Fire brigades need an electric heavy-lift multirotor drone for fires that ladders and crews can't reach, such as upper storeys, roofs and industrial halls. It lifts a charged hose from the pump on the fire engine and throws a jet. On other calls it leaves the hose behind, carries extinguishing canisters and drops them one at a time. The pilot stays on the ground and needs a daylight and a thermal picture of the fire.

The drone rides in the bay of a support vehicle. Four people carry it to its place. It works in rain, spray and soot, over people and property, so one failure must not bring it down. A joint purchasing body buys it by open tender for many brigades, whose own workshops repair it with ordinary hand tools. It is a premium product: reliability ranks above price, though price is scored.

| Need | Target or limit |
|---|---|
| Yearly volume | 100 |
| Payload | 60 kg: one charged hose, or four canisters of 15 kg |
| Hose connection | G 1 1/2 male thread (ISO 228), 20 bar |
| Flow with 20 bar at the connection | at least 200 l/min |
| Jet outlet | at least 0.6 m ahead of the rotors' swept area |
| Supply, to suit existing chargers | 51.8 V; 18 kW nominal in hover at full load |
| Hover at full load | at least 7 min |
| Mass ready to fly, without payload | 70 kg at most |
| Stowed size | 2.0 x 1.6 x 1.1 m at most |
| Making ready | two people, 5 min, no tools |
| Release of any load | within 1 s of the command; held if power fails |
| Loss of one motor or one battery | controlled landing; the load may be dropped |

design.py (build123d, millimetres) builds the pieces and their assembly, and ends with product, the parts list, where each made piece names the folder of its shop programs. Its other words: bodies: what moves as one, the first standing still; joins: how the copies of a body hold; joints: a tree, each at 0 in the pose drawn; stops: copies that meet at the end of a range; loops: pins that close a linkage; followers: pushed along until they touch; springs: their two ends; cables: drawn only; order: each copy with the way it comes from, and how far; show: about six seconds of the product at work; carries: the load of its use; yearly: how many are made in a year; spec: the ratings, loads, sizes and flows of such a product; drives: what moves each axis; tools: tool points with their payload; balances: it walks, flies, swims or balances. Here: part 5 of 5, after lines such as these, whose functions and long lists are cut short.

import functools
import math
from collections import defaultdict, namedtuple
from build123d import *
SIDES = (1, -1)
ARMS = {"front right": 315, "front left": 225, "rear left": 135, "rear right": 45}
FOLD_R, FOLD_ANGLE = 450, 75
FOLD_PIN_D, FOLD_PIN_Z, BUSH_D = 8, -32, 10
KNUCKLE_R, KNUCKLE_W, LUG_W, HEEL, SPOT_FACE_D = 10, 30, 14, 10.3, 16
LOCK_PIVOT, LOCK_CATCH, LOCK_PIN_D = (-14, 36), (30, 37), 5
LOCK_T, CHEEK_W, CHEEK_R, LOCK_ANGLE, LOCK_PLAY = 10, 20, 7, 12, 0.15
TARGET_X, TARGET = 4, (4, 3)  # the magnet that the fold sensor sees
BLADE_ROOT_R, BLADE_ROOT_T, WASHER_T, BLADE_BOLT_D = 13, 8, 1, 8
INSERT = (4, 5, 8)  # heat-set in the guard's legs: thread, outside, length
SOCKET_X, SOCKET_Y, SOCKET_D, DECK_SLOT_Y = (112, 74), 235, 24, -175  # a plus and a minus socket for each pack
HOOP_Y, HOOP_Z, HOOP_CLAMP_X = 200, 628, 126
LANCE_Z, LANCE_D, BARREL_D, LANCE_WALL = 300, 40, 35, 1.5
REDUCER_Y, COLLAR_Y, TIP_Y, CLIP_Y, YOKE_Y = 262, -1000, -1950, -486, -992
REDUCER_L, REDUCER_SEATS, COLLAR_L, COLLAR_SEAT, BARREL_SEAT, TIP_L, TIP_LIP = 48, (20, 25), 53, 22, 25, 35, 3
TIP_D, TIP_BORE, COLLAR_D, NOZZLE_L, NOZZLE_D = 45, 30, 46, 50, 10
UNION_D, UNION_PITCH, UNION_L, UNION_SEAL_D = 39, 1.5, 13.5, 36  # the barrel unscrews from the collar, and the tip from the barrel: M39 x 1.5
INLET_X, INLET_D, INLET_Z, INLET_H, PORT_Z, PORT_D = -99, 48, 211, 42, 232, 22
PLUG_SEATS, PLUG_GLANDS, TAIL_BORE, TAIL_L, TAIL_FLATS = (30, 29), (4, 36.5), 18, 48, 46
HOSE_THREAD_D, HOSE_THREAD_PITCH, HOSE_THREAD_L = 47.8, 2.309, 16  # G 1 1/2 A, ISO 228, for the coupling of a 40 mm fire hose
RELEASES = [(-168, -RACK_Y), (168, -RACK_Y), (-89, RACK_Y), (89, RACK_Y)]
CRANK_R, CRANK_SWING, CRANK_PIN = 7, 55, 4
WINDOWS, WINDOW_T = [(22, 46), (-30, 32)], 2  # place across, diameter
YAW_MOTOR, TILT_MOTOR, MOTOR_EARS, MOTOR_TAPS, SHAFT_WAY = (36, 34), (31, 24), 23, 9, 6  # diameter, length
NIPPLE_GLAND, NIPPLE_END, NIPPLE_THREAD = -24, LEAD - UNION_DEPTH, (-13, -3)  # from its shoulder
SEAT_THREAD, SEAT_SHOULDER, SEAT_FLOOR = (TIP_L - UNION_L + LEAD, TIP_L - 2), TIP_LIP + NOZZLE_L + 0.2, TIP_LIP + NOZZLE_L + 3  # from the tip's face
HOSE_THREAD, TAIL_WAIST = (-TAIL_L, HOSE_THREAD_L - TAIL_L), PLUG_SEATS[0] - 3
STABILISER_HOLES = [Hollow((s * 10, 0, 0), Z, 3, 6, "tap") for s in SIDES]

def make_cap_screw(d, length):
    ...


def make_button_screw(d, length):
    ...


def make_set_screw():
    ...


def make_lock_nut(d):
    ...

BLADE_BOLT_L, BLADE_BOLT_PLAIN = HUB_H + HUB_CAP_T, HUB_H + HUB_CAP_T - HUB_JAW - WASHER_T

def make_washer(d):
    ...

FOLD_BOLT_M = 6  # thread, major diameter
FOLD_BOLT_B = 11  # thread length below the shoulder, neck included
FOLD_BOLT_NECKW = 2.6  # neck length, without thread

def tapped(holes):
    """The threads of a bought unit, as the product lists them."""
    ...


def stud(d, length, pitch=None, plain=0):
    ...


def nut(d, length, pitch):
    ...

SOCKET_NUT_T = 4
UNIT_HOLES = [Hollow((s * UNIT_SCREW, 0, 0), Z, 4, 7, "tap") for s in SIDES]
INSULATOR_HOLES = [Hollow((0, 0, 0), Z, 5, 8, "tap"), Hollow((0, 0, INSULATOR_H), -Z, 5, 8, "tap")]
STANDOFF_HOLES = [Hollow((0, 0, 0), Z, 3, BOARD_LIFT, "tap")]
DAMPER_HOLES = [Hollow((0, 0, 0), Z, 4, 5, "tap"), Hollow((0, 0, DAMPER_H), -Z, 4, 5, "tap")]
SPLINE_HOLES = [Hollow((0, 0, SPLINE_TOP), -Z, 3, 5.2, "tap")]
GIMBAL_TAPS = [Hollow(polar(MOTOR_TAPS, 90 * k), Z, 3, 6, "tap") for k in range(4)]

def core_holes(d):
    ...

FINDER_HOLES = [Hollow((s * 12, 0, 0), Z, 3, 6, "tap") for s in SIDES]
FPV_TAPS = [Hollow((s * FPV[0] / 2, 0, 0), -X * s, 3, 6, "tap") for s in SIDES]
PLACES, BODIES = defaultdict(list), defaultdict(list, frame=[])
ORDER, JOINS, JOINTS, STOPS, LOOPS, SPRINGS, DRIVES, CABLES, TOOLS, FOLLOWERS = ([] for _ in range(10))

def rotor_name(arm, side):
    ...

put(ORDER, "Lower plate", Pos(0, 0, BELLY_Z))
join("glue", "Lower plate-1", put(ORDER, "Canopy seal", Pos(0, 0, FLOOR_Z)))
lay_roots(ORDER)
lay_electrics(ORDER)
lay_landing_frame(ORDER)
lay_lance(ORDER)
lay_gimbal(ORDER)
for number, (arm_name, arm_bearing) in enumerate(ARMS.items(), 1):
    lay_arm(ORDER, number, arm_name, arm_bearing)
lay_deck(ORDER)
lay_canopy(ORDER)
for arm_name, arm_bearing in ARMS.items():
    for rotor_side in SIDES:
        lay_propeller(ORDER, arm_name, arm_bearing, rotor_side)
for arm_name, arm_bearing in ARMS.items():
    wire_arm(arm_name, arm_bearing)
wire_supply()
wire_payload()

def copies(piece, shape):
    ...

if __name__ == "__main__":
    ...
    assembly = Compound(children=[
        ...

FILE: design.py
        *copies("Button screw M4x8", make_button_screw(4, 8)),  # Button screw M4x8
        *copies("Button screw M5x10", make_button_screw(5, 10)),  # Button screw M5x10
        *copies("Button screw M5x12", make_button_screw(5, 12)),  # Button screw M5x12
        *copies("Button screw M5x18", make_button_screw(5, 18)),  # Button screw M5x18
        *copies("Button screw M6x10", make_button_screw(6, 10)),  # Button screw M6x10
        *copies("Cap screw M3x10", make_cap_screw(3, 10)),  # Cap screw M3x10
        *copies("Cap screw M4x12", make_cap_screw(4, 12)),  # Cap screw M4x12
        *copies("Cap screw M4x16", make_cap_screw(4, 16)),  # Cap screw M4x16
        *copies("Cap screw M4x20", make_cap_screw(4, 20)),  # Cap screw M4x20
        *copies("Cap screw M4x30", make_cap_screw(4, 30)),  # Cap screw M4x30
        *copies("Cap screw M5x14", make_cap_screw(5, 14)),  # Cap screw M5x14
        *copies("Cap screw M5x65", make_cap_screw(5, 65)),  # Cap screw M5x65
        *copies("Cap screw M8x25", make_cap_screw(8, 25)),  # Cap screw M8x25
        *copies("Copper screw M4x6", make_button_screw(4, 6)),  # Copper screw M4x6
        *copies("Lock nut M5", make_lock_nut(5)),  # Lock nut M5
        *copies("Lock nut M6", make_lock_nut(6)),  # Lock nut M6
        *copies("Lock nut M8", make_lock_nut(8)),  # Lock nut M8
        *copies("Red screw M5x8", make_cap_screw(5, 8)),  # Red screw M5x8
        *copies("Set screw M4x5", make_set_screw()),  # Set screw M4x5
        *copies("Washer M6", make_washer(6)),  # Washer M6
        *copies("Washer M8", make_washer(8)),  # Washer M8
    ])


def thread(male, d, pitch, span):
    return {"male": male, "d": d, "pitch": pitch, "from": [0, 0, span[0]], "to": [0, 0, span[1]]}


THREADS = {"Lance collar": thread(False, UNION_D, UNION_PITCH, (COLLAR_L - UNION_L, COLLAR_L)), "Barrel nipple": thread(True, UNION_D, UNION_PITCH, NIPPLE_THREAD),
           "Lance tip": thread(False, UNION_D, UNION_PITCH, (TIP_L - UNION_L, TIP_L)), "Nozzle seat": thread(True, UNION_D, UNION_PITCH, SEAT_THREAD),
           "Hose tail": thread(True, HOSE_THREAD_D, HOSE_THREAD_PITCH, HOSE_THREAD)}


def made(material, finish, *names):
    return {name: {"folder": name.lower().replace(" ", "_"), "material": material, "finish": finish, **({"threads": [THREADS[name]]} if name in THREADS else {})} for name in names}


def bought(name, finish, material, grams, **more):
    return {"bought": name, "finish": finish, "material": material, "grams": grams, **more}


def fastener(name):
    """Every screw without a lock nut goes in with thread locker."""
    kind, _, size = name.rpartition(" ")
    standard = {"Cap screw": "ISO4762", "Red screw": "ISO4762", "Lock nut": "ISO7040", "Set screw": "ISO4026", "Washer": "ISO7089"}.get(kind, "ISO7380")
    return {"bought": f"{standard} {size}", "material": "stainless steel A2", "finish": {"Red screw": "#e3222b paint", "Brass screw": "brass", "Copper screw": "copper"}.get(kind, "blackened steel")}


AL, AL_HARD, AL_SHEET, STAINLESS = "aluminium 6061-T6", "aluminium 7075-T6", "aluminium 5052-H32", "stainless steel 304"
BLACK, GRAPHITE, PALE, RED = (f"{colour} anodised" for colour in ("#232426", "#3e4043", "#77797c", "#e3222b"))
BLACK_COAT, GREY_COAT, CARBON, PLASTIC = "#232426 paint", "#b9bbbd paint", "#1b1c1e plastic", "#2e2f31 plastic"
SERVO = "sealed metal-gear servo 40 x 20, 7.4 V, 5 A at stall, 25-tooth spline, 5 N m"
LATCH, HINGE = "black draw latch with wire bail and safety catch, 750 N", "friction hinge with stop heel, 2.5 N m, for M4"
YAW, TILT = (f"brushless gimbal motor {d} x {length}, slip ring for supply and Ethernet, encoder and driver, 12 V" for d, length in (YAW_MOTOR, TILT_MOTOR))
OUTRUNNER = "frameless brushless motor, outrunner kit 104 x 22, 36N42P, 95 KV, 14S, 150 A peak"
LOCK_DOWEL = f"hardened dowel pin {LOCK_PIN_D} m6 x {CHEEK_W}, stainless, ISO 8734"
ROTORS = [rotor_name(arm, side) for arm in ARMS for side in SIDES]

product = {
    "name": "Coaxial X8 firefighting drone",
    "yearly": 100,
    "pieces": {
        **made(AL_HARD, BLACK, "Lower plate", "Upper plate", "Root block", "Propeller hub", "Hub cap", "Load rail", "Rack tube"),
        **made(AL_HARD, GRAPHITE, "Inner sleeve", "Outer sleeve"),
        **made(AL_HARD, RED, "Lock lever"),
        **made(AL_HARD, PALE, "Hose tube"),
        **made(AL, GRAPHITE, "Motor channel", "Controller housing", "Motor bell", "Camera case", "Barrel nipple", "Nozzle seat", "Lance collar"),
        **made(AL, BLACK, "Motor base", "Pod bulkhead", "Neck cover", "Frame post", "Mast foot", "Catch packer", "Catch backing", "Hinge backing", "Hoop", "Skid",
               "Hoop saddle", "Cross tee", "Skid tee", "Crossbar tee", "Leg cap", "Rail cap", "Skid cap", "Leg clamp", "Tube clamp", "Rail tee", "Rack tee", "Side rail",
               "Camera tube", "Lance tube", "Crossbar", "Lance hanger", "Lance cap", "Stay yoke", "Stay", "Release body", "Nose plate", "Damper plate", "Yaw arm",
               "Roll yoke", "Camera lid"),
        **made(AL, PALE, "End cover", "Light stub", "Stay eye", "Hose tail"),
        **made(AL, "aluminium", "Bearing spacer"),
        **made(AL, GREY_COAT, "Inlet elbow", "Inlet head", "Inlet port", "Lance reducer"),
        **made(AL, RED, "Lance tip"),
        **made(AL_SHEET, BLACK, "Battery tray", "Shear web", "Camera bracket", "Latch bracket", "Hinge bracket"),
        **made(STAINLESS, "stainless steel", "Fixed sling", "Release sling", "Lock spring"),
        **made("stainless steel 420", "stainless steel", "Motor shaft", "Release bolt"),
        **made("acetal (POM)", "black plastic", "Nozzle"),
        **made("ABS", "#f2474f plastic", "Skid plug"),
        **made("copper", "tin", "Busbar"),
        **made("ASA", "#f5303a plastic", "Canopy"),
        **made("foam", "black foam", "Canopy seal", "Arm boot"),  # closed-cell EPDM
        **made("PA12", "#55575a plastic", "Stay clip", "Busbar guard"),
        **made("FR4", "green", "Payload board"),
        "Blue lens": {"folder": "lens", "material": "acrylic", "finish": "#2563d9 plastic"},
        "Red lens": {"folder": "lens", "material": "acrylic", "finish": "#e3222b plastic"},
        **{name: fastener(name) for name in PLACES if " M" in name},
        "Fold bolt": bought(f"shoulder screw {FOLD_PIN_D} x {KNUCKLE_W}, M6, ISO 7379, 12.9", "blackened steel", "alloy steel 12.9", 19,
                            threads=stud(FOLD_BOLT_M, FOLD_BOLT_B, plain=FOLD_BOLT_NECKW)),
        "Blade bolt": bought(f"propeller blade bolt M{BLADE_BOLT_D} x {BLADE_BOLT_L}, ground shank, 10.9, with locking patch", "blackened steel", "alloy steel 10.9", 11,
                             threads=stud(BLADE_BOLT_D, BLADE_BOLT_L, plain=BLADE_BOLT_PLAIN)),
        "Lock pin": bought(LOCK_DOWEL, "ground steel", "hardened stainless steel", 3),
        "Catch pin": bought(LOCK_DOWEL, "ground steel", "hardened stainless steel", 3),
        "Fold magnet": {"bought": f"MAGNET {TARGET[0]}x{TARGET[1]}"},
        "Mast": bought("carbon fibre tube 8 x 6, cut to length", CARBON, "carbon fibre", 8),
        "Idler pin": {"bought": "ISO2338 5x14"},
        "Bearing inner ring": {"bought": "BEARING 6002"},
        "Bearing outer ring": {"bought": "BEARING 6002"},
        "Idler inner ring": {"bought": "BEARING 685"},
        "Idler outer ring": {"bought": "BEARING 685"},
        "Root dowel": bought("hardened dowel pin 6 m6 x 10, stainless, ISO 8734", "ground steel", "hardened stainless steel", 2.2),
        "Motor dowel": {"bought": "ISO2338 4x12", "material": "stainless steel A2"},
        "Clinch nut": {"bought": "CLINCH M4"},
        "Insert": {"bought": f"INSERT M{INSERT[0]}x{INSERT[2]}"},
        **{name: {"bought": f"ORING {name.split()[1]}x2", "material": "rubber EPDM"} for name in PLACES if "O-ring" in name},
        "Retainer": bought("large washer ISO 7093 M6, 6.4 x 18 x 1.6, 300 HV", "stainless steel", "stainless steel A2", 2.8),
        "Friction washer": bought("sintered bronze friction washer 8.2 x 20 x 1", "bronze", "sintered bronze", 1.8),
        "Thrust bush": bought("plain bronze bush 8 x 14 x 10", "bronze", "phosphor bronze", 9),
        "Conical washer": bought("conical spring washer DIN 6796 M6, 6.4 x 14 x 1.5", "blackened steel", "spring steel", 1.4),
        "Guide bush": bought("wrapped PTFE-lined bush 5 x 7 x 12", "bronze", "bronze", 1.8),
        "Cheek bush": bought("wrapped PTFE-lined bush 5 x 7 x 6", "bronze", "bronze", 0.9),
        "Fold bush": bought("plain bronze bush 8 x 10 x 14", "bronze", "phosphor bronze", 3.5),
        "Blade washer": bought("glass-filled ptfe friction washer 8.4 x 26 x 1", "black plastic", "PTFE", 1),
        "Root tube": bought("carbon fibre tube 50 x 46, cut and drilled", CARBON, "carbon fibre", 108),
        "Arm tube": bought("carbon fibre tube 50 x 46, cut and drilled", CARBON, "carbon fibre", 258),
        "Lance": bought("carbon fibre pressure tube 40 x 37, 20 bar", CARBON, "carbon fibre", 355),
        "Barrel": bought("carbon fibre pressure tube 35 x 32, 20 bar", CARBON, "carbon fibre", 226),
        "CCW blade": bought("folding propeller blade 43 x 14 inch, CCW", "#37383b plastic", "carbon fibre", 170),
        "CW blade": bought("folding propeller blade 43 x 14 inch, CW", "#37383b plastic", "carbon fibre", 170),
        "Stator": bought(OUTRUNNER, "copper", "electrical steel and copper", 620),
        "Magnet ring": bought(OUTRUNNER, "steel", "steel and NdFeB", 190),
        "Speed controller": bought("sensorless FOC speed controller module 14S, 150 A peak, CAN, with lamp", "green", "FR4", 85),
        "Fold sensor": bought("Hall proximity sensor 5 V", "black plastic", "PBT-GF30", 2),
        "Battery": bought("lithium-ion battery in a hard case, 14S 51.8 V 30 Ah 25C, with handle, fuse, BMS protection and thermistor", PLASTIC, "lithium cells", 11000),
        "Battery strap": bought("webbing strap 25 mm with cam buckle", "black fabric", "fabric", 45, flexible=True),
        "Battery socket": bought("keyed single-pole panel socket, 12 mm contact, 350 A, 700 A for 30 s", "yellow plastic", "PA6-GF30", 45, threads=stud(SOCKET_D, 10, 1.5)),
        "Socket nut": bought("nylon ring nut M24 x 1.5", "black plastic", "PA6-GF30", 2, threads=nut(SOCKET_D, SOCKET_NUT_T, 1.5)),
        "Battery plug": bought("keyed single-pole plug, 12 mm contact, 350 A, 700 A for 30 s", "yellow plastic", "PA6-GF30", 45),
        "Contactor": bought("sealed DC contactor 500 A with precharge circuit and coil suppressor, 12 V coil", "black plastic", "PBT-GF30", 400, threads=tapped(UNIT_HOLES)),
        "Fuse holder": bought("sealed in-line fuse holder with 10 A 80 V fuse, adhesive base", "black plastic", "PA6", 12),
        "Current sensor": bought("Hall current sensor 1000 A", "blue plastic", "PBT-GF30", 90, threads=tapped(UNIT_HOLES)),
        "Converter": bought("potted DC-DC converter 40-75 V to 12 V 15 A, two fused diode inputs", "aluminium", "aluminium", 210, threads=tapped(UNIT_HOLES)),
        "Bus insulator": bought("standoff insulator 20 x 19, M5", "red plastic", "bakelite", 14, threads=tapped(INSULATOR_HOLES)),
        "Board standoff": bought("brass board spacer 10 long, tapped M3 through", "brass", "brass", 1.3, threads=tapped(STANDOFF_HOLES)),
        "Cable lug": bought("crimp cable lug M6 for two 8 AWG leads", "tin", "copper", 12),
        "Main lug": bought("heavy crimp cable lug M8 for 35 mm2", "tin", "copper", 26),
        "Stop button": bought("emergency stop operator 16 mm, 30 mm head, twist release", "red plastic", "PA6", 14, threads=stud(16, 16, 1)),
        "Stop contact": bought("contact block 1 NC with ring nut, 16 mm", "black plastic", "PA6", 10, threads=nut(16, 15, 1)),
        "Grommet": bought("push-in rubber cable bush for a 16 mm hole in 2.5 mm sheet", "black rubber", "rubber", 1, flexible=True),
        "Pod grommet": bought("push-in rubber cable bush for a 10 mm hole in 3 mm sheet", "black rubber", "rubber", 0.3, flexible=True),
        "Mast grommet": bought("push-in rubber cable bush for a 5 mm hole in 2.5 mm sheet", "black rubber", "rubber", 0.1, flexible=True),
        "Hoop grommet": bought("push-in rubber cable bush for an 8 mm hole, 3 mm grip", "black rubber", "rubber", 0.2, flexible=True),
        "Gimbal sleeve": bought("flanged rubber cable sleeve 6 x 5", "black rubber", "rubber", 0.1, flexible=True),
        "Lead sleeve": bought("flanged rubber cable sleeve 8 x 22", "black rubber", "rubber", 0.6, flexible=True),
        "Flight controller": bought("sealed flight controller, two IMUs, backup satellite receiver and compass, CAN, two 12 V inputs, latching arming relay, fused 5 V ports", "#d96a1f plastic", "aluminium", 120),
        "Damping pad": bought("adhesive foam damping pad 4 mm", "black foam", "foam", 4),
        "Radio": bought("sealed radio and video link 2.4 GHz, Ethernet, two fused camera ports, kill relay, 12 V", "aluminium", "aluminium", 130),
        "Status lamp": bought("LED status lamp 12 V 1 W", PLASTIC, "PC", 12),
        "Antenna puck": bought("satellite receiver with compass, 5 V", PLASTIC, "ASA", 45),
        "Whip aerial": bought("whip aerial 2.4 GHz, M5 stud", "black plastic", "TPU", 5, threads=stud(5, 10)),
        "Slanting aerial": bought("angled rod aerial 2.4 GHz on a saddle foot", "black plastic", "PA6-GF30", 9),
        "Latch base": bought(LATCH, BLACK_COAT, "zinc steel", 8.9),
        "Safety catch": bought(LATCH, BLACK_COAT, "spring steel", 0.4, flexible=True),
        "Latch lever": bought(LATCH, BLACK_COAT, "zinc steel", 12.1),
        "Latch bail": bought(LATCH, BLACK_COAT, "spring steel", 5.7),
        "Catch plate": bought("black keeper for draw latch, 1000 N", BLACK_COAT, "zinc steel", 4.5),
        "Fixed leaf": bought(HINGE, BLACK_COAT, "zinc", 35),
        "Moving leaf": bought(HINGE, BLACK_COAT, "zinc", 30),
        "Skid foot": bought("rubber skid damper 56 x 36 for 30 mm tube", "black rubber", "rubber", 55),
        "Trunnion spacer": bought("spacer sleeve 4.3 x 8 x 7.5", "aluminium", "aluminium", 0.7),
        "Tail spacer": bought("spacer sleeve 5.3 x 10 x 8.5", "stainless steel", "stainless steel A2", 3.8),
        "Servo case": bought(SERVO, "black plastic", "pa6, glass-filled", 63.8),
        "Servo output": bought(SERVO, "brass", "brass", 1.2, threads=tapped(SPLINE_HOLES)),
        "Servo arm": bought("aluminium servo arm 25T with steel drive pin", GRAPHITE, "aluminium", 2),
        "Yaw stator": bought(YAW, PLASTIC, "aluminium", 55, threads=tapped(GIMBAL_TAPS)),
        "Yaw rotor": bought(YAW, GRAPHITE, "aluminium", 40),
        "Tilt stator": bought(TILT, GRAPHITE, "aluminium", 32, threads=tapped(GIMBAL_TAPS)),
        "Tilt rotor": bought(TILT, GRAPHITE, "aluminium", 24),
        "Damper": bought("rubber buffer mount 15 x 15 M4, two tapped holes", "black rubber", "rubber", 6, threads=tapped(DAMPER_HOLES)),
        "Zoom camera": bought("zoom camera module 5 MP, Ethernet, 12 V", "black plastic", "aluminium", 110, threads=tapped(core_holes(WINDOWS[0][1]))),
        "Thermal camera": bought("thermal camera module 384 x 288, 5 V", "black plastic", "aluminium", 45, threads=tapped(core_holes(WINDOWS[1][1]))),
        "Gimbal controller": bought("gimbal controller with IMU, video encoder and 5 V outlet, Ethernet, CAN, 12 V", "black plastic", "aluminium", 22, threads=tapped(STABILISER_HOLES)),
        "Zoom window": bought("coated glass window 46 x 2", "#0b0c0e plastic", "glass", 8),
        "Thermal window": bought("germanium window 32 x 2", "#0b0c0e plastic", "glass", 8),
        "Range finder": bought("lidar range finder 100 m, 12 V", PLASTIC, "ABS", 60, threads=tapped(FINDER_HOLES)),
        "View camera": bought("first-person-view camera, 12 V", GRAPHITE, "aluminium", 35, threads=tapped(FPV_TAPS)),
        "Work light": bought("LED work light, 12 emitters, 12 V 24 W", GRAPHITE, "aluminium", 170),
        "Height radar": bought("radar altimeter with aerial, 12 V", PLASTIC, "ASA", 45),
        "Receiver": bought("backup radio receiver, 5 V", PLASTIC, "ASA", 22),
    },
    "bodies": BODIES,
    "joins": JOINS,
    "joints": JOINTS,
    "stops": STOPS,
    "loops": LOOPS,
    "followers": FOLLOWERS,
    "springs": SPRINGS,
    "drives": DRIVES,
    "tools": TOOLS,
    "balances": True,
    # Rails:
    #   12 V flight rail, 3 A: the right converter, fed from both packs ahead of the contactors through 10 A fuses -> flight controller, radio and the contactors' coils.
    #     The flight controller takes a second feed from the payload rail through a diode. The radio feeds both view cameras from fused ports.
    #   12 V payload rail, 8 A: the left converter, fed in the same way -> payload board -> a fuse each for work light, status lamp, gimbal with range finder, radar and servo rail.
    #   7.4 V, 5 A: step-down converter on the payload board -> five release servos, opened in turn, each behind its own fuse, with its pulse from the flight controller.
    #   5 V: fused ports of the flight controller -> receiver, antenna puck, fold and current sensors; the gimbal controller's outlet -> thermal camera.
    # Each motor has its own sensorless controller (150 A peak), three 8 AWG phase leads and a CAN lead; it has no brake or encoder.
    # The gimbal controller, with its IMU in the camera case, steers the three motors' drivers. Supply, CAN and Ethernet pass their slip rings.
    # Pictures: zoom and thermal camera -> gimbal controller -> Ethernet -> radio; each view camera has a lead of its own to the radio.
    # The contactors precharge the controllers' capacitors before they close.
    # Their coils lie in series with the flight controller's latching arming relay, the radio's kill relay and the stop button; nothing of the payload is in that circuit.
    # The kill relay cuts all eight rotors from the pilot's station, without the flight controller. The stop button does so too, and locks them out for work on the ground.
    "cables": CABLES,
    "order": ORDER,
    "carries": [{"on": [tool["on"] for tool in TOOLS[:len(RELEASES)]], "newtons": 590}],  # canisters; a hose is flown in their place
    "show": [
        {"move": {**dict.fromkeys(ROTORS, 540), "camera yaw": 45, "camera pitch": 30, "release 1": 2 * CRANK_SWING}, "seconds": 1.1, "steady": True},
        {"move": {**dict.fromkeys(ROTORS, 1080), "camera yaw": -45, "camera roll": 20, "release 2": 2 * CRANK_SWING}, "seconds": 1.1, "steady": True},
        {"move": {**dict.fromkeys(ROTORS, 1620), "camera yaw": 0, "camera roll": -20, "release 3": 2 * CRANK_SWING}, "seconds": 1.1, "steady": True},
        {"move": {**dict.fromkeys(ROTORS, 2160), "camera roll": 0, "camera pitch": 80, "release 4": 2 * CRANK_SWING}, "seconds": 1.1, "steady": True},
        {"move": {**dict.fromkeys(ROTORS, 2520), "hose release": 2 * CRANK_SWING}, "seconds": 0.7, "steady": True},
        {"move": {**{f"{arm} lock": LOCK_ANGLE for arm in ARMS}, **{f"{rotor} blade {k}": s * 55 for rotor in ROTORS for k, s in ((1, 1), (2, -1))}, "camera pitch": 0}, "seconds": 0.8},
        {"move": {f"{arm} arm": FOLD_ANGLE for arm in ARMS}, "seconds": 1.2},
    ],
    # The hose release bears the full hose, 590 N, and the 93 N with which the water pushes its tail out.
    "spec": {"grams": 63000, "volts": 51.8, "watts": 18000, "loads": [{"in": "Inlet head-1", "bar": 20}, {"on": "Hose tail-1", "newtons": 683}], "mates": [["Hose tail-1", "G1 1/2"]],
             "flows": [{"of": "water", "bar": 20, "in": [INLET_X, HOOP_Y, INLET_Z - TAIL_L + 5], "out": [0, TIP_Y + 10, LANCE_Z], "bore": NOZZLE_D - 1}]},
}
